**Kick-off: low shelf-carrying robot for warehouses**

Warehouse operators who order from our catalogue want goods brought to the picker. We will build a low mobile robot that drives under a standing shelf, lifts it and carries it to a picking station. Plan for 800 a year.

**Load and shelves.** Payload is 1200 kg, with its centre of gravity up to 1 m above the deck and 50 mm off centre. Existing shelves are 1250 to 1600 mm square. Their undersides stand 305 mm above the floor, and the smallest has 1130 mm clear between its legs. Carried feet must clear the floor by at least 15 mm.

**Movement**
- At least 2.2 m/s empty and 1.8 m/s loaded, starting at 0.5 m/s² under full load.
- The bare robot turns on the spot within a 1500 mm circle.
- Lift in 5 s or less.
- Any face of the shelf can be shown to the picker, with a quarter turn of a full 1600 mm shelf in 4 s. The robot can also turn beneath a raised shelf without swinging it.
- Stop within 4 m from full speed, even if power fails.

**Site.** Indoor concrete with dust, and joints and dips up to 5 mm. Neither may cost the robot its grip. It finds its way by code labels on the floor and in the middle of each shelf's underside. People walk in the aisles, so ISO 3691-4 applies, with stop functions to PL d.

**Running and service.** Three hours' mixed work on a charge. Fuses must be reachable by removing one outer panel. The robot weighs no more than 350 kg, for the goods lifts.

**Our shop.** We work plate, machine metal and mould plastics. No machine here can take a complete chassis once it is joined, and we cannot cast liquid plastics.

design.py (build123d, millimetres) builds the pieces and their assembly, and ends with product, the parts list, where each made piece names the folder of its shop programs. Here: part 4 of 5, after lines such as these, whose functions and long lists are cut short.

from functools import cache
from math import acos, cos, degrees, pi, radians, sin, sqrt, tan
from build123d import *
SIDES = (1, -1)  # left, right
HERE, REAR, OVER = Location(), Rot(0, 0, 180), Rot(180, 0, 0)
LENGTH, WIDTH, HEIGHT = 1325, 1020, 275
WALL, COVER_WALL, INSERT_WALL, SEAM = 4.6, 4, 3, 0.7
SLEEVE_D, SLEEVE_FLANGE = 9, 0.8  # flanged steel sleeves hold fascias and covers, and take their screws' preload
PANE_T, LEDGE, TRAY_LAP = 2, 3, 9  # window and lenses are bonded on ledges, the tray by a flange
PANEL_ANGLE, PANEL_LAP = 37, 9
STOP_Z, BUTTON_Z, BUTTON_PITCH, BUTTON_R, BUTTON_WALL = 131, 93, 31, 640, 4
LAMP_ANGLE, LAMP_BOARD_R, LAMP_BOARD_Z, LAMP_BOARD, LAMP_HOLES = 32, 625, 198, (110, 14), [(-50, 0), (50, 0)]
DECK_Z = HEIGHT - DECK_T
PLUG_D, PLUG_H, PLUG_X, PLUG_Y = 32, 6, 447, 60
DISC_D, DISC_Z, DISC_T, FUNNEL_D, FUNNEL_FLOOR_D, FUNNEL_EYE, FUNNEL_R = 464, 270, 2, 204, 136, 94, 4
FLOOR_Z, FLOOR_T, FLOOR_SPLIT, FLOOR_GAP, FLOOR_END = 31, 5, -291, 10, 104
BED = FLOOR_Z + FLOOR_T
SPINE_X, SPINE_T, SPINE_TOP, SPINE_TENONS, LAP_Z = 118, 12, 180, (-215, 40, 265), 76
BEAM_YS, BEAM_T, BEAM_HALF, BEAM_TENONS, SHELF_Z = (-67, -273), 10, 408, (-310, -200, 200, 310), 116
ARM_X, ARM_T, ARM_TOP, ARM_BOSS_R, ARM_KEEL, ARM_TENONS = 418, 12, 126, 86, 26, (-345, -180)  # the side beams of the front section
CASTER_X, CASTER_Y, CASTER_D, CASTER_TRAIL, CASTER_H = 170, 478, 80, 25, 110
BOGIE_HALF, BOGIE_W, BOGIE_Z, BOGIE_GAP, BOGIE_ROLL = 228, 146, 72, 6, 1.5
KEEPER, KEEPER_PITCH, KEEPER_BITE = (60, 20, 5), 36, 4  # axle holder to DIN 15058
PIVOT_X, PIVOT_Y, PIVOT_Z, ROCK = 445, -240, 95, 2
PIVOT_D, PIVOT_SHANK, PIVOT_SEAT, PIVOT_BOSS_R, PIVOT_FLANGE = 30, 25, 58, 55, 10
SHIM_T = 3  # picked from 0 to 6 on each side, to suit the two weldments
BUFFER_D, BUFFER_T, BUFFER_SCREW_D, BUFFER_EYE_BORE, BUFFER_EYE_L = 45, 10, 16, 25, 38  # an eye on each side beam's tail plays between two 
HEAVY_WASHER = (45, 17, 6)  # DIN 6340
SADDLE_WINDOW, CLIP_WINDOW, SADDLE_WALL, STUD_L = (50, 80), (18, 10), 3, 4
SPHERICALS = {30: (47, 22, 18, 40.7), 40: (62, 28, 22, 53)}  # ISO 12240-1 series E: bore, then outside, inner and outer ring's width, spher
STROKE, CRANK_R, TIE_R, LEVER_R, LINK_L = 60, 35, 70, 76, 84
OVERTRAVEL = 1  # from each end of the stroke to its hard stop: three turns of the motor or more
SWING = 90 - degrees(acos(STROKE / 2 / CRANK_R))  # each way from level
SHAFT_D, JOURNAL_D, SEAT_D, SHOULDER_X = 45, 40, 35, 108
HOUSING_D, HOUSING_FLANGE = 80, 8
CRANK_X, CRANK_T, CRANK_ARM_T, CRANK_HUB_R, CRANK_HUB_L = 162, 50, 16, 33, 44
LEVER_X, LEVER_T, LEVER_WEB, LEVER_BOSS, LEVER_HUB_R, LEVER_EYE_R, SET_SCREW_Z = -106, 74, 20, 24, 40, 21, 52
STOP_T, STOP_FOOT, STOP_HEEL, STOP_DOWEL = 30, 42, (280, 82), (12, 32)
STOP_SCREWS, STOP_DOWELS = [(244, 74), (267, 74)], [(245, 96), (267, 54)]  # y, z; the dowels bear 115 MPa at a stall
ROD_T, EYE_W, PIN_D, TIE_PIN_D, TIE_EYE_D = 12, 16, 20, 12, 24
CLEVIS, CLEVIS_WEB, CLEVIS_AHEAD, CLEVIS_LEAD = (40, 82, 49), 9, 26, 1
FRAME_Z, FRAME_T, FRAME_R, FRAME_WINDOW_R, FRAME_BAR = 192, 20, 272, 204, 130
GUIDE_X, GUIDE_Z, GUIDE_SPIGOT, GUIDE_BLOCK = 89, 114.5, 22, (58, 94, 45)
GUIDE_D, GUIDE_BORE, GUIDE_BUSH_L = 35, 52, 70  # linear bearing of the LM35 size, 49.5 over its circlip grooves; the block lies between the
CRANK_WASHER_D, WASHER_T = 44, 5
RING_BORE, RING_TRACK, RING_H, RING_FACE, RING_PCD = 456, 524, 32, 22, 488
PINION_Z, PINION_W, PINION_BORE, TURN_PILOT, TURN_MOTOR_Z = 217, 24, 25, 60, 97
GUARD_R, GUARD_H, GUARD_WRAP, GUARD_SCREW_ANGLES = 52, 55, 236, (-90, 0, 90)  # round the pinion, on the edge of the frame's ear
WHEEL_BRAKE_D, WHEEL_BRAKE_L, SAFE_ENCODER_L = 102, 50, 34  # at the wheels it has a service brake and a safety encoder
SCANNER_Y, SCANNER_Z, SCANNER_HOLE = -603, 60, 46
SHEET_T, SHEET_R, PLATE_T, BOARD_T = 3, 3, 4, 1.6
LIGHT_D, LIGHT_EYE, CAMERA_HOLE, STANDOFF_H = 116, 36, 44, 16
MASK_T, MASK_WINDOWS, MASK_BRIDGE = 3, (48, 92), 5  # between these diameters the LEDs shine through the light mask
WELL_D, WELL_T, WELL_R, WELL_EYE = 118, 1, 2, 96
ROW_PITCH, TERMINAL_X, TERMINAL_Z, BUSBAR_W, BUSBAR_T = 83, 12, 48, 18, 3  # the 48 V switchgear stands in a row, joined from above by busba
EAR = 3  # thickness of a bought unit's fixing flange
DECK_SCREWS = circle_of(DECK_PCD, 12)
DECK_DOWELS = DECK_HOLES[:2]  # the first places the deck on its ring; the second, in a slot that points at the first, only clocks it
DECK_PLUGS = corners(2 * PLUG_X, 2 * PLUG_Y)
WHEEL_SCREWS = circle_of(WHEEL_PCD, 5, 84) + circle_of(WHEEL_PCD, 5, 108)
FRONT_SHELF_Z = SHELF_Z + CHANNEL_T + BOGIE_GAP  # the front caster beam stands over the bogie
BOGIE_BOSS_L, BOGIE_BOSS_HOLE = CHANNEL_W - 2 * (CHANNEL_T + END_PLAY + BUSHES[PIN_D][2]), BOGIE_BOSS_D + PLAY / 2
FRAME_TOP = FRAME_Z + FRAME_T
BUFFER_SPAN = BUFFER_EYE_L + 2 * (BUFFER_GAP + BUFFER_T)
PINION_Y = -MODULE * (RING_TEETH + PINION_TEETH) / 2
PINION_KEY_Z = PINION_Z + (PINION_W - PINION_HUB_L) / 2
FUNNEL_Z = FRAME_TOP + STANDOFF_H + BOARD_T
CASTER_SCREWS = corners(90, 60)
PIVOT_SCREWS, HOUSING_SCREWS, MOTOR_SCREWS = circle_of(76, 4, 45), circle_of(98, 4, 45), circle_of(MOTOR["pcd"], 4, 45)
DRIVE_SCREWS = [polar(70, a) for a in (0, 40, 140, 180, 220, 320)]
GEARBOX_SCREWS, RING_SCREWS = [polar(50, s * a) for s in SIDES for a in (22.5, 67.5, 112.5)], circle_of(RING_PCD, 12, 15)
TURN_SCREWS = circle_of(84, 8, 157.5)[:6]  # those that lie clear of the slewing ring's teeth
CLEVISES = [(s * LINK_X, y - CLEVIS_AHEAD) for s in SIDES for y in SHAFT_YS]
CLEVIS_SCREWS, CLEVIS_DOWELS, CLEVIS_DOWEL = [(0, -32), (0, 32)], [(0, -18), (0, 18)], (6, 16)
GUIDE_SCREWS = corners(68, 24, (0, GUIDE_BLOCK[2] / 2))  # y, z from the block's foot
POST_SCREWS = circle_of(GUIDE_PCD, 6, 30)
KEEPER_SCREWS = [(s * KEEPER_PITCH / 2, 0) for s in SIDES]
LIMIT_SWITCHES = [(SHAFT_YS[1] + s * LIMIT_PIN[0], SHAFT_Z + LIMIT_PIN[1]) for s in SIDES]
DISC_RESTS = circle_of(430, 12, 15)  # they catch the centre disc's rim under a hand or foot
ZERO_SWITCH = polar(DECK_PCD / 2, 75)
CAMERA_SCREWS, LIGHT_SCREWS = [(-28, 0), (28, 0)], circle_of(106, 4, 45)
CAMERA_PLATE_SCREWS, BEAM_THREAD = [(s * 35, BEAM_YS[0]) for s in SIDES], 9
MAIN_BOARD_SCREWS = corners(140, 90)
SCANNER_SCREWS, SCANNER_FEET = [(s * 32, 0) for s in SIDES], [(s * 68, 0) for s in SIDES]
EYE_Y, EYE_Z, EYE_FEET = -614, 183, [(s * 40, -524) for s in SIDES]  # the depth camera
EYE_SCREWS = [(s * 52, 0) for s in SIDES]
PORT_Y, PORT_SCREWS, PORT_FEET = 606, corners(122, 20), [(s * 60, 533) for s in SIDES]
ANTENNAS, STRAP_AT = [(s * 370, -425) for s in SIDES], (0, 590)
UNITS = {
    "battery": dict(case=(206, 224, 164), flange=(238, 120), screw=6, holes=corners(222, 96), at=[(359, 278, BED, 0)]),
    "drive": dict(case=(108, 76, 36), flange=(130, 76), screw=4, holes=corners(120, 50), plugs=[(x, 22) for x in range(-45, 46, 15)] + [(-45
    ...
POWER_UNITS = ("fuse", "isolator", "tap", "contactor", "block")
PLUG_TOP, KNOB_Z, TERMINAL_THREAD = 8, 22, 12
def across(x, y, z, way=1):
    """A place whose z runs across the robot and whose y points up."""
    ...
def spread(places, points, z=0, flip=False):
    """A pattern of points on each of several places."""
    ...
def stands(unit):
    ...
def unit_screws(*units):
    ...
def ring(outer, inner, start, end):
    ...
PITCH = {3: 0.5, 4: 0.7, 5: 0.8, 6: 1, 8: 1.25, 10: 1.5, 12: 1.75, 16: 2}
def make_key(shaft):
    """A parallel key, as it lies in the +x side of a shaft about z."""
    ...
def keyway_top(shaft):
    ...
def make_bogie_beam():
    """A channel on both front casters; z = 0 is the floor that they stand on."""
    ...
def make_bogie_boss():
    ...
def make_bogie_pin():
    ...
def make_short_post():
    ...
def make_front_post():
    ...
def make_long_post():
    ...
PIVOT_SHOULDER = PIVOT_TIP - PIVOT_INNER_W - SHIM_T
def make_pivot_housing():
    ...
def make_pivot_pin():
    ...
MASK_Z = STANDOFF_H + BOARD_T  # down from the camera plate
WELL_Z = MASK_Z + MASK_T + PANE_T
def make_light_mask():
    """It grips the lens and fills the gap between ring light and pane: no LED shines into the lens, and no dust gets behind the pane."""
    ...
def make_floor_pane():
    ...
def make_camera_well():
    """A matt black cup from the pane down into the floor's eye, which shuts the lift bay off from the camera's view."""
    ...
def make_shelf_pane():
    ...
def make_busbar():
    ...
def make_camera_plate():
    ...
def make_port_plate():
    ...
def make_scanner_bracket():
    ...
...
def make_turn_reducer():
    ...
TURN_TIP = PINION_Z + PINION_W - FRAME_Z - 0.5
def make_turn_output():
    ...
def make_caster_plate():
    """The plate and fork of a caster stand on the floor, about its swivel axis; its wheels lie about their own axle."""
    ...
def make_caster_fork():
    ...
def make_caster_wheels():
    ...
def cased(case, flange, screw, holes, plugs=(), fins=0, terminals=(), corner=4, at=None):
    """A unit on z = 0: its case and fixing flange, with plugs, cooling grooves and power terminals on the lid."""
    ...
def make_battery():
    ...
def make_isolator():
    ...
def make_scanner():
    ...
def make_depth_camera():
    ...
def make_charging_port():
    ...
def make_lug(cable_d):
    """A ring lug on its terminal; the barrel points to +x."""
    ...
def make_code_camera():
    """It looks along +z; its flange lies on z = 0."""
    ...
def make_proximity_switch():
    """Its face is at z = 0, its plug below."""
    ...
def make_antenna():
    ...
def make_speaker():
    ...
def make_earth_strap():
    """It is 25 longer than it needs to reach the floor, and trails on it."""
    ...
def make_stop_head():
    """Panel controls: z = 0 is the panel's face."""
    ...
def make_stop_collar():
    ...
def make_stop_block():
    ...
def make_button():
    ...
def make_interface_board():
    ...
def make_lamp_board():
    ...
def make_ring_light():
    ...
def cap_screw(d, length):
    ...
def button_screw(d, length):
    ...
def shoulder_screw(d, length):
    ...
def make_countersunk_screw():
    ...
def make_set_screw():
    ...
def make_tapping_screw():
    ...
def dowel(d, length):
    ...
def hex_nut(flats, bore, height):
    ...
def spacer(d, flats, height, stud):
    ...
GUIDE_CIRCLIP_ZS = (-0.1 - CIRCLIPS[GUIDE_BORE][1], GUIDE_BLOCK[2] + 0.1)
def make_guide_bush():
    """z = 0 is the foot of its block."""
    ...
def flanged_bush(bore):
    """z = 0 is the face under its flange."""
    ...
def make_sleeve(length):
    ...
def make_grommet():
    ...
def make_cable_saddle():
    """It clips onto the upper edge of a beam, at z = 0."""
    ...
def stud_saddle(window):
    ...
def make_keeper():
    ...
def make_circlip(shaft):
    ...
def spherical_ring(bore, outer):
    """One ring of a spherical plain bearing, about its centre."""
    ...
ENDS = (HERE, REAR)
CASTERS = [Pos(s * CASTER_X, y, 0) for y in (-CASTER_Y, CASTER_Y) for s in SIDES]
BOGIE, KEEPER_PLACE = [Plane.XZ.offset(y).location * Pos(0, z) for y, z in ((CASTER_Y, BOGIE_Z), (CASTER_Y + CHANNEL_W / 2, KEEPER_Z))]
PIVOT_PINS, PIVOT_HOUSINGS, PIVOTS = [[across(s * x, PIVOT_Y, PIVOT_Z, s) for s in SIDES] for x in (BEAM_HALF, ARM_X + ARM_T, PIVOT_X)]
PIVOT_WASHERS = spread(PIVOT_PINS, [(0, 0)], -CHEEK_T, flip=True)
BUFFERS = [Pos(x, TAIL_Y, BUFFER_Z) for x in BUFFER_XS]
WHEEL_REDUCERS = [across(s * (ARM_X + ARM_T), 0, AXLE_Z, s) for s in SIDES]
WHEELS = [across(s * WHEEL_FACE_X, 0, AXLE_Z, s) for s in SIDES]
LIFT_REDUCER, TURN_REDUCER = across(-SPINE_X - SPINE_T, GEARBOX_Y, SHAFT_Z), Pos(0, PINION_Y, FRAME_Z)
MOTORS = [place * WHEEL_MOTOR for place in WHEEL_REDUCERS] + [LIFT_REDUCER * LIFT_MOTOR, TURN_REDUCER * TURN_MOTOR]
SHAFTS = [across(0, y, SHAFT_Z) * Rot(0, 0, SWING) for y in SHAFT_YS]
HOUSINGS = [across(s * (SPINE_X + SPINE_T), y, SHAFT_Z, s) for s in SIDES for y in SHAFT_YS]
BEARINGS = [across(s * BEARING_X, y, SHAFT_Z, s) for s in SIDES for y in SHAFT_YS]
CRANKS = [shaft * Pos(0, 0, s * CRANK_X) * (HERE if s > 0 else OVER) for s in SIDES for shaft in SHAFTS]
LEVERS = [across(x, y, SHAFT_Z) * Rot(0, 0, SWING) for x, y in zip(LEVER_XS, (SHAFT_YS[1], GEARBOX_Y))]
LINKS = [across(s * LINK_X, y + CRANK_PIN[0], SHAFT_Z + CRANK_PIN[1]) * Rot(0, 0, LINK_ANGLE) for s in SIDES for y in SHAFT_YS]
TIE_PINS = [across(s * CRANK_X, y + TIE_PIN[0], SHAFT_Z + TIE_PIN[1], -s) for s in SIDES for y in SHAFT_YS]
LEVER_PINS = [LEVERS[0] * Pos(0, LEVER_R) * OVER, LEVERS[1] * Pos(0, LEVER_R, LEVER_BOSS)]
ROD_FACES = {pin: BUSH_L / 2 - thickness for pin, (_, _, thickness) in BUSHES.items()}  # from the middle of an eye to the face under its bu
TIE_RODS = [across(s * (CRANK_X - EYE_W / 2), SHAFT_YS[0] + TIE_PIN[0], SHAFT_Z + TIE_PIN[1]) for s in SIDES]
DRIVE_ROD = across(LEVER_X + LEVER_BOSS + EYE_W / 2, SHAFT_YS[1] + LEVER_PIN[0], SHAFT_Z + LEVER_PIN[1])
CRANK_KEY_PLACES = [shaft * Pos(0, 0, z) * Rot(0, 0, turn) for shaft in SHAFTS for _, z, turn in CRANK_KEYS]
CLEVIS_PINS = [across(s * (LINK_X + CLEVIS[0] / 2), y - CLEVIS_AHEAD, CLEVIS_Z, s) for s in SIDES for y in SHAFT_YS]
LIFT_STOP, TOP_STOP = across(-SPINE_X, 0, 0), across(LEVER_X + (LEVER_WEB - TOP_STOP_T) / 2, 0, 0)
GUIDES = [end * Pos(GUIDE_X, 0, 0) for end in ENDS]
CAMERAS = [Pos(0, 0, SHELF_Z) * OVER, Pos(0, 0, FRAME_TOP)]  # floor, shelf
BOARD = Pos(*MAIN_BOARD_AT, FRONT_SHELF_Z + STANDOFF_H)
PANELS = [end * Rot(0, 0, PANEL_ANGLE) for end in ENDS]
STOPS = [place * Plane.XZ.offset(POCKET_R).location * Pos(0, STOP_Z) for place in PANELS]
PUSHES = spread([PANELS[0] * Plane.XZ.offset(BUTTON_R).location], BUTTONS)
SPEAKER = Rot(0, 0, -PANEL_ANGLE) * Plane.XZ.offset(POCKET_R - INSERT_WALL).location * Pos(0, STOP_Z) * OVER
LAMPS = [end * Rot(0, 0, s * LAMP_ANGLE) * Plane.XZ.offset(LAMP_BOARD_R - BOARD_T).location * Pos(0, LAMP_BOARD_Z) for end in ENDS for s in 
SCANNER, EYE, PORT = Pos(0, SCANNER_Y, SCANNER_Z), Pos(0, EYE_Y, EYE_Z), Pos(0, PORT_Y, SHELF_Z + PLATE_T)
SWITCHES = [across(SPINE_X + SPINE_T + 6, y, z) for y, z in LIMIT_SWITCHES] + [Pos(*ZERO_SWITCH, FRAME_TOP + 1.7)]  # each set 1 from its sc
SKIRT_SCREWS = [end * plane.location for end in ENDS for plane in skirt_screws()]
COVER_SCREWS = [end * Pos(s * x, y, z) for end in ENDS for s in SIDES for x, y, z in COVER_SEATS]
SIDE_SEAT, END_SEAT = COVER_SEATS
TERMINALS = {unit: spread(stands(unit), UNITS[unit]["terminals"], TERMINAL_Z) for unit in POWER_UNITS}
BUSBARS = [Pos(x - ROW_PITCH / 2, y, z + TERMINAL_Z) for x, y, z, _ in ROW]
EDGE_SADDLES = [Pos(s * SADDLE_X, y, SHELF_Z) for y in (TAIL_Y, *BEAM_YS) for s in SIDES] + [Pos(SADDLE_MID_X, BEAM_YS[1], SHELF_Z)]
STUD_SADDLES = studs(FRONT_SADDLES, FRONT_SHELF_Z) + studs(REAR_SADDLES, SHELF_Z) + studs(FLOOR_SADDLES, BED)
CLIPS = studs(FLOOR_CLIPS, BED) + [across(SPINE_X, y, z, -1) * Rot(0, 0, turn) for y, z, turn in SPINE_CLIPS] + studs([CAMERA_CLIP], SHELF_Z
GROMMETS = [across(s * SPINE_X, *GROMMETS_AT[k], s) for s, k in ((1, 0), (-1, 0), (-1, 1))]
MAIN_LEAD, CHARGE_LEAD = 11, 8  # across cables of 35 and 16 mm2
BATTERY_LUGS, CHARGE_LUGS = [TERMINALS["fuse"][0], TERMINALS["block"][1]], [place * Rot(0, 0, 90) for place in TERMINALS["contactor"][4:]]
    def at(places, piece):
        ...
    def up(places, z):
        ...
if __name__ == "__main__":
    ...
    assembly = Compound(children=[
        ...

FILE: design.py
        *at([Pos(s * SIDE_SEAT[0], SIDE_SEAT[1], ARM_TOP) for s in SIDES] + [REAR * Pos(s * END_SEAT[0], END_SEAT[1], SHELF_Z) for s in SIDES], make_short_post()),  # Short post
        *at([Pos(s * END_SEAT[0], END_SEAT[1], FRONT_SHELF_Z) for s in SIDES], make_front_post()),  # Front post
        *at([REAR * Pos(s * SIDE_SEAT[0], SIDE_SEAT[1], BED) for s in SIDES], make_long_post()),  # Long post
        TOP_STOP * make_top_stop(),  # Top stop-1

        Pos(0, -CASTER_Y, 0) * make_bogie_beam(),  # Bogie beam-1
        BOGIE * Pos(0, 0, -BOGIE_BOSS_L / 2) * make_bogie_boss(),  # Bogie boss-1
        *at(up([BOGIE, BOGIE * OVER], BOGIE_BOSS_L / 2), flanged_bush(PIN_D)),  # Bogie bush
        BOGIE * make_bogie_pin(),  # Bogie pin-1
        KEEPER_PLACE * make_keeper(),  # Keeper plate-1
        *at(spread([KEEPER_PLACE], KEEPER_SCREWS, KEEPER[2]), button_screw(8, 12)),  # Keeper screw
        *at(CASTERS, make_caster_plate()),  # Caster plate
        *at(CASTERS, make_caster_fork()),  # Caster fork
        *at([place * across(0, CASTER_TRAIL, CASTER_D / 2) for place in CASTERS], make_caster_wheels()),  # Caster wheels
        *at(spread(CASTERS, CASTER_SCREWS, SHELF_Z), button_screw(8, 16)),  # Caster screw
        *at(PIVOT_PINS, make_pivot_pin()),  # Pivot pin
        *at(PIVOT_WASHERS + up(BUFFERS, BUFFER_SPAN), ring(*HEAVY_WASHER[:2], 0, HEAVY_WASHER[2])),  # Heavy washer
        *at(up(PIVOT_WASHERS, HEAVY_WASHER[2]), cap_screw(16, 30)),  # Pivot screw
        *at(up(PIVOT_PINS, PIVOT_SHOULDER), ring(42, PIVOT_D + 0.15, 0, SHIM_T)),  # Pivot shim
        *at(PIVOTS, spherical_ring(PIVOT_D, True)),  # Pivot outer ring
        *at(PIVOTS, spherical_ring(PIVOT_D, False)),  # Pivot inner ring
        *at(PIVOT_HOUSINGS, make_pivot_housing()),  # Pivot housing
        *at(spread(PIVOT_HOUSINGS, PIVOT_SCREWS, PIVOT_FLANGE), cap_screw(8, 20)),  # Pivot housing screw
        *at(BUFFERS + up(BUFFERS, BUFFER_SPAN - BUFFER_T), ring(BUFFER_D, BUFFER_SCREW_D - 0.4, 0, BUFFER_T)),  # Rocker buffer
        *at(BUFFERS, shoulder_screw(BUFFER_SCREW_D, BUFFER_SPAN + HEAVY_WASHER[2])),  # Buffer screw

        *at(WHEEL_REDUCERS, make_wheel_reducer()),  # Wheel reducer
        *at(WHEEL_REDUCERS, make_wheel_flange()),  # Wheel flange
        *at(MOTORS[:2], make_sun()),  # Wheel sun
        *at(spread(WHEEL_REDUCERS, DRIVE_SCREWS, 10), cap_screw(8, 20)),  # Wheel reducer screw
        *at(MOTORS[:2], make_stator()),  # Traction stator
        *at(MOTORS[:2], make_rotor(WHEEL_BRAKE_L, WHEEL_DISC_D, SAFE_ENCODER_L)),  # Traction rotor
        *at(MOTORS[:2], make_wheel_brake()),  # Traction brake
        *at(MOTORS[:2], make_wheel_encoder()),  # Traction encoder
        *at(MOTORS[2:], make_stator()),  # Motor stator
        *at(MOTORS[2:], make_rotor(BRAKE_L, BRAKE_DISC_D, ENCODER_L)),  # Motor rotor
        *at(MOTORS[2:], make_brake()),  # Motor brake
        *at(MOTORS[2:], make_encoder()),  # Motor encoder
        *at(spread(MOTORS, MOTOR_SCREWS, -8, flip=True), cap_screw(6, 20)),  # Motor screw
        *at(WHEELS, make_wheel_hub()),  # Wheel hub
        *at(WHEELS, make_tyre()),  # Tyre
        *at(spread(WHEELS, WHEEL_SCREWS, -HUB_SINK[1]), cap_screw(6, 20)),  # Wheel screw

        *at(SHAFTS, make_lift_shaft()),  # Lift shaft
        *at(HOUSINGS, make_bearing_housing()),  # Bearing housing
        *at(BEARINGS, spherical_ring(JOURNAL_D, True)),  # Bearing outer ring
        *at(BEARINGS, spherical_ring(JOURNAL_D, False)),  # Bearing inner ring
        *at(spread(HOUSINGS, HOUSING_SCREWS, HOUSING_FLANGE), cap_screw(8, 20)),  # Housing screw
        *at(CRANKS[:2], make_left_bell_crank()),  # Left bell crank
        *at(CRANKS[2:], make_right_bell_crank()),  # Right bell crank
        *at(CRANK_KEY_PLACES, make_key(SEAT_D)),  # Crank key
        *at(up(CRANKS, CRANK_HUB_L), make_crank_washer()),  # Crank washer
        *at(up(CRANKS, CRANK_T), make_countersunk_screw()),  # Crank screw
        *at(LEVERS, make_drive_arm()),  # Drive arm
        *at(up(LEVERS, LEVER_T / 2), make_key(SHAFT_D)),  # Arm key
        *at([place * across(keyway_top(SHAFT_D) + 9.7, 0, SET_SCREW_Z) for place in LEVERS], make_set_screw()),  # Set screw
        *at(up(LINKS, ROD_FACES[PIN_D] - ROD_T), make_lift_link()),  # Lift link
        *at(up(spread(LINKS, [(0, 0), (LINK_L, 0)]) + spread([DRIVE_ROD], [(0, 0), (DRIVE_ROD_L, 0)]), ROD_FACES[PIN_D]), flanged_bush(PIN_D)),  # Link bush
        *at(spread(CRANKS, [(-CRANK_R, 0)], CRANK_T) + LEVER_PINS, shoulder_screw(PIN_D, EYE_W)),  # Link screw
        *at(up(TIE_RODS, ROD_FACES[TIE_PIN_D] - ROD_T), make_tie_rod()),  # Tie rod
        *at(spread(TIE_RODS, [(0, 0), (TIE_L, 0)], ROD_FACES[TIE_PIN_D]), flanged_bush(TIE_PIN_D)),  # Tie bush
        *at(TIE_PINS, shoulder_screw(TIE_PIN_D, EYE_W)),  # Tie screw
        DRIVE_ROD * Pos(0, 0, ROD_FACES[PIN_D] - ROD_T) * make_drive_rod(),  # Drive rod-1
        LIFT_REDUCER * make_lift_reducer(),  # Lift reducer-1
        LIFT_REDUCER * Rot(0, 0, SWING) * make_lift_output(),  # Lift output-1
        MOTORS[2] * make_sun(),  # Lift sun-1
        *at(spread([LIFT_REDUCER], GEARBOX_SCREWS, SPINE_T), cap_screw(10, 25)),  # Lift reducer screw
        LIFT_STOP * make_lift_stop(),  # Lift stop-1
        *at(spread([LIFT_STOP], STOP_SCREWS, STOP_T), cap_screw(10, 40)),  # Lift stop screw
        *at(spread([LIFT_STOP], STOP_DOWELS, 0.5 - SPINE_T), dowel(*STOP_DOWEL)),  # Lift stop dowel
        *at(up(GUIDES, GUIDE_Z), make_guide_block()),  # Guide block

        *at(up(GUIDES, GUIDE_Z), make_guide_bush()),  # Guide bush
        *at([place * Pos(0, 0, GUIDE_Z + z) * Rot(0, 0, 90) for place in GUIDES for z in GUIDE_CIRCLIP_ZS], make_circlip(GUIDE_BORE)),  # Guide circlip
        *at(spread([across(s * (SPINE_X + SPINE_T), 0, GUIDE_Z, s) for s in SIDES], GUIDE_SCREWS), cap_screw(10, 30)),  # Guide block screw

        Pos(0, 0, FRAME_Z) * make_lift_frame(),  # Lift frame-1
        Pos(0, PINION_Y, FRAME_Z) * Rot(0, 0, -90 - GUARD_WRAP / 2) * make_pinion_guard(),  # Pinion guard-1
        *at([Pos(0, 0, FRAME_Z) * place for place in up(GUARD_SCREWS, SHEET_T)], cap_screw(4, 10)),  # Guard screw
        *at(spread([HERE], FRAME_DOWELS, FRAME_Z - CLEVIS_DOWEL[1] / 2), dowel(*CLEVIS_DOWEL)),  # Clevis dowel
        *at(spread([HERE], CLEVISES, FRAME_Z), make_clevis()),  # Clevis
        *at(spread([HERE], FRAME_SCREWS, FRAME_Z - CLEVIS_WEB, flip=True), cap_screw(8, 25)),  # Clevis screw
        *at(CLEVIS_PINS, make_clevis_pin()),  # Clevis pin
        *at(up(CLEVIS_PINS, CIRCLIP_Z), make_circlip(PIN_D)),  # Circlip
        *at(up(GUIDES, FRAME_Z), make_guide_post()),  # Guide post
        *at(up(GUIDES, FRAME_TOP), make_end_washer()),  # End washer
        *at(spread(GUIDES, POST_SCREWS, FRAME_TOP + WASHER_T), cap_screw(8, 35)),  # Post screw
        Pos(0, 0, FRAME_TOP) * make_inner_ring(),  # Slewing inner ring-1
        Pos(0, 0, DECK_Z) * make_toothed_ring(),  # Slewing gear ring-1
        *at(spread([HERE], RING_SCREWS, FRAME_TOP + RING_H - 8.5), cap_screw(8, 40)),  # Ring screw
        Pos(*ZERO_SWITCH, DECK_Z - RING_H) * OVER * button_screw(6, 10),  # Zero flag screw-1
        TURN_REDUCER * make_turn_reducer(),  # Turn reducer-1
        TURN_REDUCER * make_turn_output(),  # Turn output-1
        MOTORS[3] * make_sun(),  # Turn sun-1
        *at(spread([TURN_REDUCER], TURN_SCREWS, FRAME_T), button_screw(8, 35)),  # Turn reducer screw
        Pos(0, PINION_Y, PINION_Z) * make_pinion(),  # Pinion-1
        Pos(0, PINION_Y, PINION_KEY_Z) * make_key(PINION_BORE),  # Pinion key-1
        Pos(0, PINION_Y, PINION_Z + PINION_W) * ring(30, 8.4, 0, 2),  # Pinion washer-1
        Pos(0, PINION_Y, PINION_Z + PINION_W + 2) * button_screw(8, 16),  # Pinion screw-1

        Pos(0, 0, DECK_Z) * make_deck(),  # Deck-1
        *at(spread([HERE], DECK_SCREWS, HEIGHT - DECK_SINK[1]), cap_screw(8, 30)),  # Deck screw
        *at(spread([HERE], DECK_DOWELS, DECK_Z - 12), dowel(10, 24)),  # Deck dowel
        *at(spread([HERE], DECK_PLUGS, HEIGHT - PLUG_H), make_deck_plug()),  # Deck plug
        *at(spread([HERE], DECK_PLUGS, HEIGHT - PLUG_H / 2), Torus((PLUG_D + PLUG_GROOVE[0]) / 4, PLUG_CORD / 2)),  # Plug O-ring
        Pos(0, 0, FUNNEL_Z) * make_centre_disc(),  # Centre disc-1
        Pos(0, 0, FUNNEL_Z + DISC_T) * make_shelf_pane(),  # Shelf pane-1
        *at(spread([HERE], DISC_RESTS, FRAME_TOP), spacer(4, 7, 55, 8)),  # Disc rest

        Pos(0, 0, SHELF_Z) * make_camera_plate(),  # Camera plate-1
        *at(CAMERAS, make_code_camera()),  # Code camera
        *at(up(CAMERAS, STANDOFF_H), make_ring_light()),  # Ring light
        *at(spread(CAMERAS, CAMERA_SCREWS, EAR), cap_screw(3, 8)),  # Camera screw
        *at(spread(CAMERAS, LIGHT_SCREWS) + spread([BOARD], MAIN_BOARD_SCREWS, -STANDOFF_H), spacer(3, 5.5, STANDOFF_H, 5)),  # Standoff
        *at(spread([BOARD], MAIN_BOARD_SCREWS, BOARD_T), cap_screw(3, 8)),  # Board screw
        *at(spread([HERE], LIGHT_SCREWS, FUNNEL_Z + DISC_T + PANE_T), cap_screw(3, 10)),  # Disc screw
        CAMERAS[0] * Pos(0, 0, MASK_Z) * make_light_mask(),  # Light mask-1
        CAMERAS[0] * Pos(0, 0, MASK_Z + MASK_T) * make_floor_pane(),  # Floor pane-1
        CAMERAS[0] * Pos(0, 0, WELL_Z) * make_camera_well(),  # Camera well-1
        *at(spread(CAMERAS[:1], LIGHT_SCREWS, WELL_Z + WELL_T), cap_screw(3, 12)),  # Pane screw
        BOARD * make_interface_board(),  # Interface board-1
        *at(stands("battery"), make_battery()),  # Battery
        *at(unit_screws("battery") + [Pos(*STRAP_AT, FLOOR_Z - 3) * OVER], cap_screw(6, 8)),  # Floor screw
        *at(stands("drive"), cased(**UNITS["drive"], fins=9)),  # Servo drive
        *at(stands("junction"), cased(**UNITS["junction"])),  # Junction box
        *at(stands("isolator"), make_isolator()),  # Isolator
        *at(stands("fuse"), cased(**UNITS["fuse"])),  # Main fuse
        *at(stands("tap"), cased(**UNITS["tap"])),  # Tap fuses
        *at(stands("contactor"), cased(**UNITS["contactor"], corner=16)),  # Contactor
        *at(stands("block"), cased(**UNITS["block"])),  # Distribution block
        *at(BUSBARS, make_busbar()),  # Busbar
        *at(BATTERY_LUGS, make_lug(MAIN_LEAD)),  # Battery lug
        *at(CHARGE_LUGS, make_lug(CHARGE_LEAD)),  # Charge lug
        *at(up([place for places in TERMINALS.values() for place in places], BUSBAR_T), cap_screw(8, 12)),  # Terminal screw
        *at(stands("chopper"), cased(**UNITS["chopper"], fins=7)),  # Brake chopper
        *at(stands("breaker"), cased(**UNITS["breaker"])),  # Circuit breaker
        *at(stands("relay"), cased(**UNITS["relay"])),  # Brake relay
        *at(stands("converter"), cased(**UNITS["converter"], fins=7)),  # Converter
        *at(stands("computer"), cased(**UNITS["computer"], fins=17)),  # Computer
        *at(stands("safety"), cased(**UNITS["safety"])),  # Safety controller
        *at(unit_screws("drive"), cap_screw(4, 8)),  # Drive screw
        *at(unit_screws("junction", "chopper", "converter", *POWER_UNITS) + spread([PORT], PORT_SCREWS, EAR), cap_screw(4, 8)),  # Rear unit screw
        *at(unit_screws("computer", "safety", "breaker", "relay") + spread([Pos(0, SCANNER_Y, BED)], SCANNER_FEET, SHEET_T)
            + spread([HERE], EYE_FEET, FRONT_SHELF_Z + SHEET_T), cap_screw(4, 8)),  # Front unit screw
        *at(spread([SCANNER], SCANNER_SCREWS, EAR) + spread([EYE], EYE_SCREWS, EAR), cap_screw(3, 6)),  # Sensor screw
        *at(spread([HERE], CAMERA_PLATE_SCREWS + PORT_FEET, SHELF_Z + PLATE_T), cap_screw(4, 10)),  # Plate screw
        Pos(0, 0, SHELF_Z) * make_port_plate(),  # Port plate-1
        PORT * make_charging_port(),  # Charging port-1
        Pos(0, SCANNER_Y, BED) * make_scanner_bracket(),  # Scanner bracket-1
        SCANNER * make_scanner(),  # Scanner-1
        HERE * make_depth_camera_bracket(),  # Depth camera bracket-1
        EYE * make_depth_camera(),  # Depth camera-1
        *at(spread([HERE], ANTENNAS, FRONT_SHELF_Z), make_antenna()),  # Antenna
        *at(SWITCHES, make_proximity_switch()),  # Proximity switch
        *at([across(SPINE_X, y, z, -1) for y, z in LIMIT_SWITCHES] + [Pos(*ZERO_SWITCH, FRAME_Z) * OVER], hex_nut(18, 12, 6)),  # Switch nut
        *at(GROMMETS, make_grommet()),  # Grommet
        *at(EDGE_SADDLES, make_cable_saddle()),  # Cable saddle
        *at(STUD_SADDLES, stud_saddle(SADDLE_WINDOW)),  # Wire saddle
        *at(CLIPS, stud_saddle(CLIP_WINDOW)),  # Wire clip
        Pos(*STRAP_AT, FLOOR_Z) * make_earth_strap(),  # Earth strap-1

        HERE * make_front_fascia(),  # Front fascia-1
        REAR * make_rear_fascia(),  # Rear fascia-1
        *at(SKIRT_SCREWS, make_sleeve(WALL + 0.08)),  # Skirt sleeve
        *at(up(SKIRT_SCREWS, SLEEVE_FLANGE), cap_screw(6, 12)),  # Skirt screw
        HERE * make_scanner_tray(),  # Scanner tray-1
        HERE * make_window(),  # Window-1
        PANELS[0] * make_button_panel(),  # Button panel-1
        PANELS[1] * make_stop_panel(),  # Stop panel-1
        Rot(0, 0, -PANEL_ANGLE) * make_speaker_panel(),  # Speaker panel-1
        SPEAKER * make_speaker(),  # Speaker-1
        *at(STOPS, make_stop_head()),  # Stop button
        *at(STOPS, make_stop_collar()),  # Stop collar
        *at(STOPS, make_stop_block()),  # Stop contact block
        *at(PUSHES, make_button()),  # Push button
        *at(up(PUSHES, -BUTTON_WALL - 3), hex_nut(22, 19, 3)),  # Button nut
        *at([end * Rot(0, 0, LAMP_ANGLE) for end in ENDS], make_left_lens()),  # Left lens
        *at([end * Rot(0, 0, -LAMP_ANGLE) for end in ENDS], make_right_lens()),  # Right lens
        *at(LAMPS, make_lamp_board()),  # Lamp board
        *at(spread(LAMPS, LAMP_HOLES, flip=True), make_tapping_screw()),  # Lamp screw
        *at(ENDS, make_switch_strip()),  # Switch strip
        *at(ENDS, make_bumper()),  # Bumper
        *at(ENDS, make_cover()),  # Cover
        *at(COVER_SCREWS, make_sleeve(COVER_WALL)),  # Cover sleeve
        *at(up(COVER_SCREWS, SLEEVE_FLANGE), button_screw(5, 12)),  # Cover screw
    ])

    # ==================================================================== The product
    def n(name, first=1, last=None):
        """Names of a run of copies."""
        return [f"{name}-{k}" for k in range(first, (last or first) + 1)]

    def each(k, *names):
        return [f"{name}-{k}" for name in names]

    def made(material, finish, *names):
        return {name: {"folder": name.lower().replace(" ", "_"), "material": material, "finish": finish} for name in names}

    def bought(what, finish, grams, material="steel", **more):
        return {"bought": what, "finish": finish, "grams": grams, "material": material, **more}

    def threads(d, points, start, end, place=HERE, male=False, pitch=None):
        spot = lambda x, y, z: list((place * Pos(x, y, z)).position)
        return [{"male": male, "d": d, "pitch": pitch or PITCH[d], "from": spot(x, y, start), "to": spot(x, y, end)} for x, y in points]

    def terminals(unit):
        return threads(8, UNITS[unit]["terminals"], TERMINAL_Z, TERMINAL_Z - TERMINAL_THREAD)

    def hinge(name, on, moves, place, **more):
        return {"name": name, "type": "hinge", "on": on, "moves": moves, "at": list(place.position), "axis": list(Plane(place).z_dir), **more}

    def put(copies, way=None, travel=40):
        return {"put": [copies] if isinstance(copies, str) else copies, **({"from": list(way), "travel": travel} if way else {})}

    def put_by(copies, *path):
        return {**put(copies), "path": [list(move) for move in path]}

    def group(name, *steps):
        return {"group": name, "steps": list(steps)}

    def out(place, s=1):
        return list(Plane(place).z_dir * s)

    def motor(k):
        """Stator, rotor, brake and encoder of the left, right, lift or turn motor."""
        kind, copy = ("Traction", k) if k < 3 else ("Motor", k - 2)
        return [f"{kind} {part}-{copy}" for part in ("stator", "rotor", "brake", "encoder")]

    UP, DOWN, LEFT, RIGHT, AHEAD, BEHIND, CENTRE = (0, 0, 1), (0, 0, -1), (1, 0, 0), (-1, 0, 0), (0, -1, 0), (0, 1, 0), [(0, 0)]
    BLACK, GREY, FRAME_PAINT = "#2b2b2b plastic", "#666666 paint", "#3c4046 paint"
    SERVO = "servo motor 48 V 1000 W 3000 rpm (3300 at most), 80 frame, with 24 V 11 W spring brake of 4 N m and 17-bit encoder"
    TRACTION = ("servo motor 48 V 1000 W 3000 rpm (3300 at most), 80 frame, with 24 V 25 W spring-applied service brake of 6 N m and 7.5 kJ a stop, "
                "and 17-bit safety encoder with a second, sin/cos output (PL d)")
    WHEEL_GEAR = "planetary wheel reducer 12:1, 120 N m, flange output on taper roller bearings"
    LIFT_GEAR = "planetary reducer 400:1, 142 frame, 600 N m, output on taper roller bearings for 12.5 kN at mid-shaft"
    TURN_GEAR = "right-angle planetary reducer 16:1, 130 N m"
    SLEWING = "sealed four-point slewing ring bearing 456 x 606 x 38, module 3, 200 teeth"
    CASTER = "twin-wheel swivel castor for driven vehicles, 80 x 35 mm, 650 kg at 10 km/h"
    LIFT_BEARING, PIVOT_BEARING = [f"PTFE-lined spherical plain bearing GE{d} {d} x {SPHERICALS[d][0]} x {SPHERICALS[d][1]}" for d in (JOURNAL_D, PIVOT_D)]

    pieces = {
        **made("mild steel S235", FRAME_PAINT, "Skirt tab", "Short post", "Front post", "Long post", "Buffer seat", "Buffer eye"),
        **made("structural steel S355", FRAME_PAINT, "Bogie beam", "Bogie boss", "Top stop", "Bulkhead"),
        **made("structural steel S355", FRAME_PAINT, "Main floor", "Front floor", "Rear caster beam", "Front caster beam", "Cross beam", "Head beam", "Tail beam", "Spine", "Pivot cheek", "Side beam"),
        **made("structural steel S355", "zinc steel", "Lift stop", "Lift link", "Tie rod", "Drive rod", "End washer", "Crank washer"),
        **made("mild steel S235", "zinc steel", "Pinion guard", "Camera plate", "Port plate", "Scanner bracket", "Depth camera bracket"),
        **made("steel C45", "blackened steel", "Pivot housing", "Bearing housing", "Left bell crank", "Right bell crank", "Drive arm"),
        **made("alloy steel 42CrMo4", "steel", "Lift shaft", "Pivot pin", "Bogie pin", "Clevis pin", "Guide post"),
        **made("case-hardening steel 16MnCr5", "steel", "Pinion"),
        **made("aluminium 6061-T6", "aluminium", "Guide block", "Lift frame"),
        **made("copper", "copper", "Busbar"),
        **made("aluminium 7075-T6", "aluminium", "Clevis"),
        **made("aluminium 6061-T6", GREY, "Wheel hub"),
        **made("aluminium A356", GREY, "Deck"),  # the foundry treats it to T6 before it is cut
        **made("aluminium 3003-H14", GREY, "Centre disc"),
        **made("aluminium 3003-H14", "black paint", "Camera well"),
        **made("rubber EPDM", "black rubber", "Light mask"),
        **made("acetal (POM)", "#666666 plastic", "Deck plug"),
        **made("TPU", "#5c5c5c plastic", "Tyre"),
        **made("ABS", "#ffffff plastic", "Cover"),
        **made("ABS", BLACK, "Front fascia", "Rear fascia", "Scanner tray", "Button panel", "Stop panel", "Speaker panel"),
        **made("PC", "#00bfff plastic", "Left lens", "Right lens"),  # tinted, diffusing
        **made("PC", "#262626 plastic", "Window"),  # passes infrared
        **made("PC", "clear", "Floor pane", "Shelf pane"),
        **made("rubber NBR", "black rubber", "Bumper"),  # nitrile, which bonds well
        **made("FR4", "green plastic", "Interface board"),
        **made("FR4", "white plastic", "Lamp board"),
        **made("FR4", "black plastic", "Ring light"),

        "Traction stator": bought(TRACTION, "black paint", 2100), "Traction rotor": bought(TRACTION, "steel", 1000),
        "Traction brake": bought(TRACTION, "zinc steel", 1500), "Traction encoder": bought(TRACTION, "black plastic", 250),
        "Motor stator": bought(SERVO, "black paint", 2100), "Motor rotor": bought(SERVO, "steel", 900),
        "Motor brake": bought(SERVO, "aluminium", 650), "Motor encoder": bought(SERVO, "black plastic", 150),
        "Wheel reducer": bought(WHEEL_GEAR, "aluminium", 3600, threads=threads(6, MOTOR_SCREWS, 0, 15, WHEEL_MOTOR)),
        "Wheel flange": bought(WHEEL_GEAR, GREY, 2800, threads=threads(6, WHEEL_SCREWS, HUB_SEAT, HUB_SEAT - 12)),
        "Wheel sun": bought(WHEEL_GEAR, "steel", 160),
        "Lift reducer": bought(LIFT_GEAR, "aluminium", 9200, threads=threads(6, MOTOR_SCREWS, 0, 15, LIFT_MOTOR) + threads(10, GEARBOX_SCREWS, 0, -20)),
        "Lift output": bought(LIFT_GEAR, "steel", 4200), "Lift sun": bought(LIFT_GEAR, "steel", 160),
        "Turn reducer": bought(TURN_GEAR, "aluminium", 3500, threads=threads(6, MOTOR_SCREWS, 0, 15, TURN_MOTOR) + threads(8, TURN_SCREWS, 0, -17)),
        "Turn output": bought(TURN_GEAR, "steel", 1100, threads=threads(8, CENTRE, TURN_TIP, TURN_TIP - 18)), "Turn sun": bought(TURN_GEAR, "steel", 120),
        "Slewing inner ring": bought(SLEWING, "steel", 12500),
        "Slewing gear ring": bought(SLEWING, "steel", 15000, threads=threads(8, DECK_SCREWS, 0, -22) + threads(6, [ZERO_SWITCH], -RING_H, 12 - RING_H)),
        "Caster plate": bought(CASTER, "zinc steel", 850, threads=threads(8, CASTER_SCREWS, CASTER_H, CASTER_H - 10)),
        "Caster fork": bought(CASTER, "zinc steel", 750), "Caster wheels": bought(CASTER, "#3a3a3a plastic", 1050, "polyurethane"),
        "Bearing outer ring": bought(LIFT_BEARING, "steel", 160), "Bearing inner ring": bought(LIFT_BEARING, "steel", 160),
        "Pivot outer ring": bought(PIVOT_BEARING, "steel", 75), "Pivot inner ring": bought(PIVOT_BEARING, "steel", 80),
        "Guide bush": bought("self-aligning (0.5 degrees) PTFE-lined linear bush 35 x 52 x 70", "aluminium", 210, "aluminium"),
        **{name: bought("flanged PTFE-lined bush ISO 3547 20 x 23 x 15", "bronze", 15, "bronze") for name in ("Link bush", "Bogie bush")},
        "Keeper plate": bought("axle holder DIN 15058 20 x 5", "zinc steel", 42),
        "Tie bush": bought("flanged PTFE-lined bush ISO 3547 12 x 14 x 15", "bronze", 6, "bronze"),
        "Rocker buffer": bought("urethane rubber buffer ring 45 x 15.6 x 10, 90 Shore A", "black rubber", 16, "rubber"),
        "Heavy washer": bought("heavy washer DIN 6340 17 x 45 x 6", "blackened steel", 64), "Pivot shim": bought("shim pack DIN 988 30 x 42 x 3", "steel", 16),
        "Link screw": bought("shoulder screw ISO 7379 20 x 16, M16", "blackened steel", 140, threads=threads(16, CENTRE, 0, -22, male=True)),
        "Tie screw": bought("shoulder screw ISO 7379 12 x 16, M10", "blackened steel", 40, threads=threads(10, CENTRE, 0, -16, male=True)),
        "Buffer screw": bought("shoulder screw ISO 7379 16 x 90, M12", "blackened steel", 195, threads=threads(12, CENTRE, 0, -18, male=True)),
        "Crank key": bought("parallel key DIN 6885 A 10 x 8 x 40", "steel", 24), "Arm key": bought("parallel key DIN 6885 A 14 x 9 x 70", "steel", 66),
        "Pinion key": bought("parallel key DIN 6885 A 8 x 7 x 28", "steel", 12), "Pinion washer": bought("wide washer 8.4 x 30 x 2", "zinc steel", 10),
        **{name: bought("flanged compression limiter 7 x 8.7, flange 12", "blackened steel", 1.2) for name in ("Skirt sleeve", "Cover sleeve")},
        "Circlip": bought("circlip DIN 471 20 x 1.2", "blackened steel", 2, "spring steel"),
        "Guide circlip": bought("circlip DIN 471 52 x 2", "blackened steel", 11, "spring steel"),
        "Disc rest": bought("nylon hexagon spacer M4 x 55, male and female", "white plastic", 3, "PA6", threads=threads(4, CENTRE, 0, -8, male=True)),
        "Standoff": bought("hexagon spacer M3 x 16, male and female", "brass", 3, "brass", threads=threads(3, CENTRE, 0, -5, male=True) + threads(3, CENTRE, STANDOFF_H, STANDOFF_H - 8)),

        "Battery": bought("lithium battery pack 48 V 50 Ah with BMS protection, thermistors and CAN", "#24262a paint", 18000),
        "Servo drive": bought("servo drive 48 V, 30 A, 80 A peak, CANopen, with precharge, 24 V logic supply, two limit inputs, and two-channel safe stop 1 and safe torque off", "aluminium", 450, "aluminium"),
        "Junction box": bought("passive sensor junction box 24 V, 10 ports", "#d8b020 plastic", 180, "PA6"),
        "Isolator": bought("battery isolator switch 60 V 200 A with extended knob", "#b02020 plastic", 230, "PA6", threads=terminals("isolator")),
        "Main fuse": bought("fuse holder with 100 A 58 V fuse", "black plastic", 90, "PA6", threads=terminals("fuse")),
        "Tap fuses": bought("through-link fuse holder with 60 A and 10 A 58 V fuses", "black plastic", 130, "PA6", threads=terminals("tap")),
        "Contactor": bought("sealed DC contactor 150 A with mirror contact, coil 24 V with suppressor", "black plastic", 230, "PA6", threads=terminals("contactor")),
        "Distribution block": bought("two-pole distribution block with five slow 30 A 58 V fuses", "grey plastic", 280, "PA6", threads=terminals("block")),
        "Battery lug": bought("tube ring lug 35 mm2, hole 8.4", "zinc steel", 20, "copper"), "Charge lug": bought("tube ring lug 16 mm2, hole 8.4", "zinc steel", 12, "copper"),
        "Brake chopper": bought("brake chopper 57 V with resistor 0.9 ohm, 10 kJ a stop", "aluminium", 750, "aluminium"),
        "Circuit breaker": bought("electronic circuit breaker 24 V, eight channels of 1 to 4 A", "grey plastic", 160, "PC"),
        "Brake relay": bought("force-guided safety relay 24 V for four brakes, 2 A each, with suppressors and release input", "#e8c400 plastic", 180, "PC"),
        "Converter": bought("DC-DC converter 48 V to 24 V 10 A", "aluminium", 350, "aluminium"),
        "Computer": bought("fanless navigation computer 24 V 25 W with IMU, Wi-Fi and CAN", "aluminium", 900, "aluminium"),
        "Safety controller": bought("safety controller 24 V 5 W, PL d, with two sin/cos inputs for safe speed, direction and ramp monitoring, "
                                    "field switching, contactor monitoring and an Ethernet port", "#e8c400 plastic", 350, "PC"),
        "Charging port": bought("docking charge socket 60 V 50 A with pilot and CAN pins", "black plastic", 380, "PA6"),
        "Scanner": bought("safety laser scanner 24 V 4 W, IEC 61496 type 3, PL d, switched protective fields to 5 m, two safe outputs", "#151515 plastic", 160, "PC"),
        "Depth camera": bought("infrared depth camera, USB 5 V 2 W", "aluminium", 75, "aluminium"),
        "Code camera": bought("code reading camera with lens, USB 5 V 2 W", "black paint", 110, "aluminium"),
        "Antenna": bought("Wi-Fi stub antenna, M6 stud", "black plastic", 25, "ABS", threads=threads(6, CENTRE, 0, -6, male=True)),
        "Proximity switch": bought("inductive proximity sensor M12x1, range 2 mm, 24 V NPN open collector", "chrome", 25, "brass", threads=threads(12, CENTRE, 0, -40, male=True, pitch=1)),
        "Grommet": bought("rubber grommet for a 50 hole in 12 plate", "black rubber", 13, "rubber"),
        "Cable saddle": bought("edge clip with cable saddle 50 x 80, for 10 plate", "white plastic", 10, "PA6"),
        **{name: bought(f"gated cable saddle {w} x {h}, M4 stud", "white plastic", grams, "PA6", threads=threads(4, CENTRE, 0, -STUD_L, male=True))
           for name, (w, h), grams in (("Wire saddle", SADDLE_WINDOW, 8), ("Wire clip", CLIP_WINDOW, 2))},
        "Earth strap": bought("conductive rubber antistatic strap", "black rubber", 6, "rubber"),
        "Speaker": bought("piezo speaker 36 mm, 24 V 0.5 W", "black plastic", 12, "ABS"),
        "Stop button": bought("emergency stop mushroom head 29 mm, M22x1", "#ff1f28 plastic", 14, "PA6", threads=threads(22, CENTRE, 0, -14, male=True, pitch=1)),
        "Stop collar": bought("yellow collar 37 mm for a 22 mm operator", "#ffd400 plastic", 3, "PA6"),
        "Stop contact block": bought("stop switch block 2 NC 24 V 2 A with ring nut", "black plastic", 25, "PA6", threads=threads(22, CENTRE, -INSERT_WALL, -15, pitch=1)),
        "Push button": bought("push button switch 19 mm, 24 V 2 A", "#333333 paint", 16, "aluminium", threads=threads(19, CENTRE, 0, -18, male=True, pitch=1)),
        "Button nut": bought("panel nut M19x1", "zinc steel", 3, threads=threads(19, CENTRE, 0, 3, pitch=1)),
        "Switch strip": bought("safety tape switch 10 x 2.5, 24 V, 1750 long", "black rubber", 55, "rubber"),

        # Screws are class 8.8, from M6 up 10.9; all that go into metal are set with medium threadlocker.
        **{name: {"bought": size} for size, names in {
            "ISO4762 M3x6": ["Sensor screw"], "ISO4762 M3x8": ["Camera screw", "Board screw"], "ISO4762 M3x10": ["Disc screw"], "ISO4762 M3x12": ["Pane screw"],
            "ISO4762 M4x8": ["Drive screw", "Rear unit screw", "Front unit screw"], "ISO4762 M4x10": ["Plate screw", "Guard screw"], "ISO4762 M6x8": ["Floor screw"],
            "ISO4762 M6x20": ["Motor screw"], "ISO4762 M8x12": ["Terminal screw"], "ISO7380 M8x12": ["Keeper screw"],
            "ISO4762 M8x20": ["Housing screw", "Pivot housing screw", "Wheel reducer screw"], "ISO4762 M8x25": ["Clevis screw"],
            "ISO4762 M10x30": ["Guide block screw"], "ISO4762 M10x40": ["Lift stop screw"], "ISO4762 M8x30": ["Deck screw"], "ISO4762 M8x40": ["Ring screw"],
            "ISO4762 M8x35": ["Post screw"], "ISO4762 M10x25": ["Lift reducer screw"], "ISO4762 M16x30": ["Pivot screw"], "ISO7380 M5x12": ["Cover screw"],
            "ISO7380 M6x10": ["Zero flag screw"], "ISO7380 M8x16": ["Pinion screw", "Caster screw"], "ISO7380 M8x35": ["Turn reducer screw"], "ISO10642 M8x20": ["Crank screw"],
            "ISO4026 M8x10": ["Set screw"], "ISO2338 10x24": ["Deck dowel"], "ISO2338 6x16": ["Clevis dowel"], "ISO2338 12x32": ["Lift stop dowel"], "ISO4035 M12x1": ["Switch nut"],
            "ORING 28x2": ["Plug O-ring"], "TAPPING 2.2x6.5": ["Lamp screw"]}.items() for name in names},
        "Skirt screw": {"bought": "ISO4762 M6x12", "finish": "blackened steel"}, "Wheel screw": {"bought": "ISO4762 M6x20", "finish": GREY},  # zinc flake
    }

    CRANK_NAMES = n("Left bell crank", 1, 2) + n("Right bell crank", 1, 2)
    LENSES = ["Left lens-1", "Right lens-1", "Left lens-2", "Right lens-2"]
    FASCIAS = ["Front fascia-1", "Rear fascia-1"]
    HANDS = ((1, 1, "left"), (2, -1, "right"))

    bodies = {
        "chassis": ["Main floor-1"],
        "rocker": each(1, "Front floor", "Front caster beam", "Computer", "Safety controller", "Circuit breaker", "Brake relay", "Interface board", "Scanner bracket", "Scanner",
                       "Depth camera bracket", "Depth camera", "Front fascia", "Scanner tray", "Window", "Button panel", "Speaker panel", "Speaker", "Stop button", "Stop collar",
                       "Stop contact block", "Left lens", "Right lens", "Switch strip", "Bumper", "Cover", "Bogie pin", "Keeper plate")
        + [copy for name, count in {"Side beam": 2, "Bulkhead": 2, "Buffer eye": 2, "Skirt tab": 6, "Short post": 2, "Front post": 2, "Keeper screw": 2, "Wire saddle": 4,
                                    "Pivot housing": 2, "Pivot outer ring": 2, "Pivot housing screw": 8,
                                    "Wheel reducer": 2, "Wheel reducer screw": 12, "Traction stator": 2, "Traction brake": 2, "Traction encoder": 2, "Motor screw": 8,
                                    "Servo drive": 2, "Drive screw": 8, "Front unit screw": 14, "Sensor screw": 4, "Antenna": 2, "Skirt sleeve": 6, "Skirt screw": 6, "Push button": 3, "Button nut": 3,
                                    "Lamp board": 2, "Lamp screw": 4, "Cover sleeve": 4, "Cover screw": 4}.items() for copy in n(name, 1, count)]
        + n("Standoff", 9, 12) + n("Board screw", 1, 4),
        "bogie": each(1, "Bogie beam", "Bogie boss") + n("Bogie bush", 1, 2) + n("Caster plate", 1, 2) + n("Caster screw", 1, 8),
        **{f"{hand} wheel": each(k, "Wheel flange", "Wheel hub", "Tyre") + n("Wheel screw", 10 * k - 9, 10 * k) for k, _, hand in HANDS},
        **{f"{hand} rotor": each(k, "Traction rotor", "Wheel sun") for k, _, hand in HANDS},
        **{f"caster fork {k}": n("Caster fork", k) for k in range(1, 5)},
        **{f"caster wheels {k}": n("Caster wheels", k) for k in range(1, 5)},
        **{f"{end} shaft": each(k, "Lift shaft", "Left bell crank", "Right bell crank") + n("Crank key", 4 * k - 3, 4 * k) + more
           + [copy for j in (k, k + 2) for copy in each(j, "Bearing inner ring", "Crank washer", "Crank screw", "Link screw", "Tie screw")]
           for k, end, more in ((1, "front", []), (2, "rear", ["Drive arm-1", "Arm key-1", "Set screw-1", "Link screw-5"]))},
        "lift arm": ["Lift output-1", "Drive arm-2", "Arm key-2", "Set screw-2", "Link screw-6"],
        "lift rotor": ["Motor rotor-1", "Lift sun-1"],
        "drive rod": n("Drive rod") + n("Link bush", 9, 10),
        **{f"{hand} tie rod": n("Tie rod", k) + n("Tie bush", 2 * k - 1, 2 * k) for k, _, hand in HANDS},
        **{f"link {k}": n("Lift link", k) + n("Link bush", 2 * k - 1, 2 * k) for k in range(1, 5)},
        "lift frame": each(1, "Lift frame", "Pinion guard", "Slewing inner ring", "Turn reducer", "Centre disc", "Shelf pane") + each(2, "Motor stator", "Motor brake", "Motor encoder")
        + [copy for name, count in {"Guard screw": 3, "Clevis": 4, "Clevis pin": 4, "Circlip": 4, "Clevis screw": 8, "Clevis dowel": 8, "Turn reducer screw": 6, "Guide post": 2,
                                    "End washer": 2, "Post screw": 12, "Ring screw": 12, "Disc rest": 12, "Disc screw": 4}.items() for copy in n(name, 1, count)]
        + n("Motor screw", 13, 16) + n("Standoff", 5, 8) + n("Camera screw", 3, 4) + ["Code camera-2", "Ring light-2", "Proximity switch-3", "Switch nut-3"],
        "deck": each(1, "Deck", "Slewing gear ring", "Zero flag screw") + n("Deck screw", 1, 12) + n("Deck dowel", 1, 2) + n("Deck plug", 1, 4) + n("Plug O-ring", 1, 4),
        "pinion": each(1, "Turn output", "Pinion", "Pinion key", "Pinion washer", "Pinion screw"),
        "turn rotor": ["Motor rotor-2", "Turn sun-1"],
    }

    joins = [[a, b, how] for how, pairs in {
        "weld": {  # MAG fillets
            "Main floor-1": each(1, "Cross beam", "Head beam", "Tail beam", "Rear caster beam") + n("Spine", 1, 2) + n("Pivot cheek", 1, 2) + n("Buffer seat", 1, 2)
            + n("Skirt tab", 7, 12) + n("Long post", 1, 2),
            "Cross beam-1": n("Spine", 1, 2) + n("Pivot cheek", 1, 2), "Head beam-1": n("Spine", 1, 2) + n("Pivot cheek", 1, 2),
            "Tail beam-1": n("Spine", 1, 2) + n("Buffer seat", 1, 2), "Rear caster beam-1": n("Spine", 1, 2) + n("Short post", 3, 4) + n("Top stop"),
            "Bogie beam-1": n("Bogie boss"),
            "Front floor-1": n("Front caster beam") + n("Side beam", 1, 2) + n("Bulkhead", 1, 2) + n("Skirt tab", 1, 6),
            "Front caster beam-1": n("Side beam", 1, 2) + n("Bulkhead", 1, 2) + n("Front post", 1, 2), **{f"Side beam-{k}": each(k, "Short post", "Buffer eye") for k in (1, 2)}},
        "press": {
            **{f"{host}-{k}": n(bush, 2 * k - 1, 2 * k) for host, bush, count in (("Tie rod", "Tie bush", 2), ("Lift link", "Link bush", 4)) for k in range(1, count + 1)},
            **{f"{host}-{k}": n(race, k) for host, race in (("Pivot housing", "Pivot outer ring"), ("Pivot pin", "Pivot inner ring")) for k in (1, 2)},
            **{f"Buffer screw-{k}": n("Rocker buffer", k) + n("Rocker buffer", k + 2) for k in (1, 2)},
            **{f"Bearing housing-{k}": n("Bearing outer ring", k) for k in range(1, 5)},
            **{f"Lift shaft-{k}": n("Bearing inner ring", k) + n("Bearing inner ring", k + 2) for k in (1, 2)},
            "Drive rod-1": n("Link bush", 9, 10), "Slewing gear ring-1": n("Deck dowel", 1, 2), "Lift frame-1": n("Clevis dowel", 1, 8),
            "Bogie boss-1": n("Bogie bush", 1, 2), "Spine-2": n("Lift stop dowel", 1, 2),
            **{f"Plug O-ring-{k}": ["Deck-1", f"Deck plug-{k}"] for k in range(1, 5)}},  # a squeezed ring holds each plug, which goes in and out by hand
        "clamp": {"Tail beam-1": n("Cable saddle", 1, 2), "Cross beam-1": n("Cable saddle", 3, 4),
                  "Head beam-1": n("Cable saddle", 5, 7)},  # the clips' own steel claws grip the edge
        "snap": {**{f"Circlip-{k}": n("Clevis pin", k) for k in range(1, 5)}, **{f"Guide circlip-{k}": n("Guide bush", (k + 1) // 2) for k in range(1, 5)}},
        "overmould": {f"Tyre-{k}": n("Wheel hub", k) for k in (1, 2)},
        "glue": {
            "Front fascia-1": each(1, "Scanner tray", "Window", "Button panel", "Speaker panel", "Left lens", "Right lens", "Switch strip", "Bumper"),
            "Rear fascia-1": n("Stop panel") + each(2, "Left lens", "Right lens", "Switch strip", "Bumper"), "Speaker panel-1": n("Speaker")},
    }.items() for a, others in pairs.items() for b in others]

    def pin(place):
        """The same point, with its axis along +x."""
        return across(*place.position)

    SHAFT_BODIES = ("front shaft", "rear shaft")
    joints = [
        hinge("rocker", "chassis", "rocker", across(0, PIVOT_Y, PIVOT_Z), range=[-ROCK, ROCK], holds_by="load"),  # it is free, and the floor sets it
        hinge("bogie", "rocker", "bogie", BOGIE, range=[-BOGIE_ROLL, BOGIE_ROLL], holds_by="load"),
        *[hinge(f"{hand} wheel", "rocker", f"{hand} wheel", pin(WHEELS[k - 1])) for k, _, hand in HANDS],
        *[hinge(f"{hand} rotor", "rocker", f"{hand} rotor", pin(MOTORS[k - 1])) for k, _, hand in HANDS],
        *[hinge(f"caster swivel {k}", "bogie" if k < 3 else "chassis", f"caster fork {k}", place * Pos(0, 0, 95)) for k, place in enumerate(CASTERS, 1)],
        *[hinge(f"caster roll {k}", f"caster fork {k}", f"caster wheels {k}", place * across(0, CASTER_TRAIL, CASTER_D / 2)) for k, place in enumerate(CASTERS, 1)],
        {"name": "lift", "type": "slide", "on": "chassis", "moves": "lift frame", "at": [0, 0, FRAME_Z], "axis": UP, "range": [-OVERTRAVEL, STROKE + OVERTRAVEL]},
        *[hinge(name, "chassis", name, place) for name, place in zip(SHAFT_BODIES, SHAFTS)],
        *[hinge(f"link {k + 1}", SHAFT_BODIES[k % 2], f"link {k + 1}", place) for k, place in enumerate(LINKS)],
        *[hinge(f"{hand} tie rod", "rear shaft", f"{hand} tie rod", pin(TIE_PINS[2 * k - 1] * Pos(0, 0, EYE_W / 2))) for k, _, hand in HANDS],
        hinge("lift arm", "chassis", "lift arm", LIFT_REDUCER),
        hinge("drive rod", "lift arm", "drive rod", LEVER_PINS[1] * Pos(0, 0, EYE_W / 2)),
        hinge("lift rotor", "chassis", "lift rotor", MOTORS[2]),
        hinge("deck turn", "lift frame", "deck", Pos(0, 0, (DECK_Z + FRAME_TOP) / 2)),
        hinge("pinion", "lift frame", "pinion", TURN_REDUCER),
        hinge("turn rotor", "lift frame", "turn rotor", MOTORS[3]),
    ]

    loops = [{"between": pair, "at": list(place.position), "axis": [1, 0, 0]} for pair, place in [
        *[([f"link {k}", "lift frame"], place * Pos(LINK_L, 0)) for k, place in enumerate(LINKS, 1)],
        *[([f"{hand} tie rod", "front shaft"], TIE_PINS[2 * k - 2] * Pos(0, 0, EYE_W / 2)) for k, _, hand in HANDS],
        (["drive rod", "rear shaft"], LEVER_PINS[0] * Pos(0, 0, EYE_W / 2))]]

    def caster_steps(first):
        return [*[put(each(k, "Caster plate", "Caster fork", "Caster wheels"), DOWN, 120) for k in (first, first + 1)], put(n("Caster screw", 4 * first - 3, 4 * first + 4), UP)]

    def camera_steps(k, way):
        return [put(n("Code camera", k), way, 60), put(n("Camera screw", 2 * k - 1, 2 * k), way), put(n("Standoff", 4 * k - 3, 4 * k), way), put(n("Ring light", k), way)]

    def guide_steps(k, s, hand):
        return [group(f"{hand} guide", put(n("Guide block", k)), put(n("Guide bush", k), UP, 80), put(n("Guide circlip", 2 * k - 1), DOWN), put(n("Guide circlip", 2 * k), UP)),
                put(f"@{hand} guide", UP, 120), put(n("Guide block screw", 4 * k - 3, 4 * k) + n("Grommet", k), (s, 0, 0))]
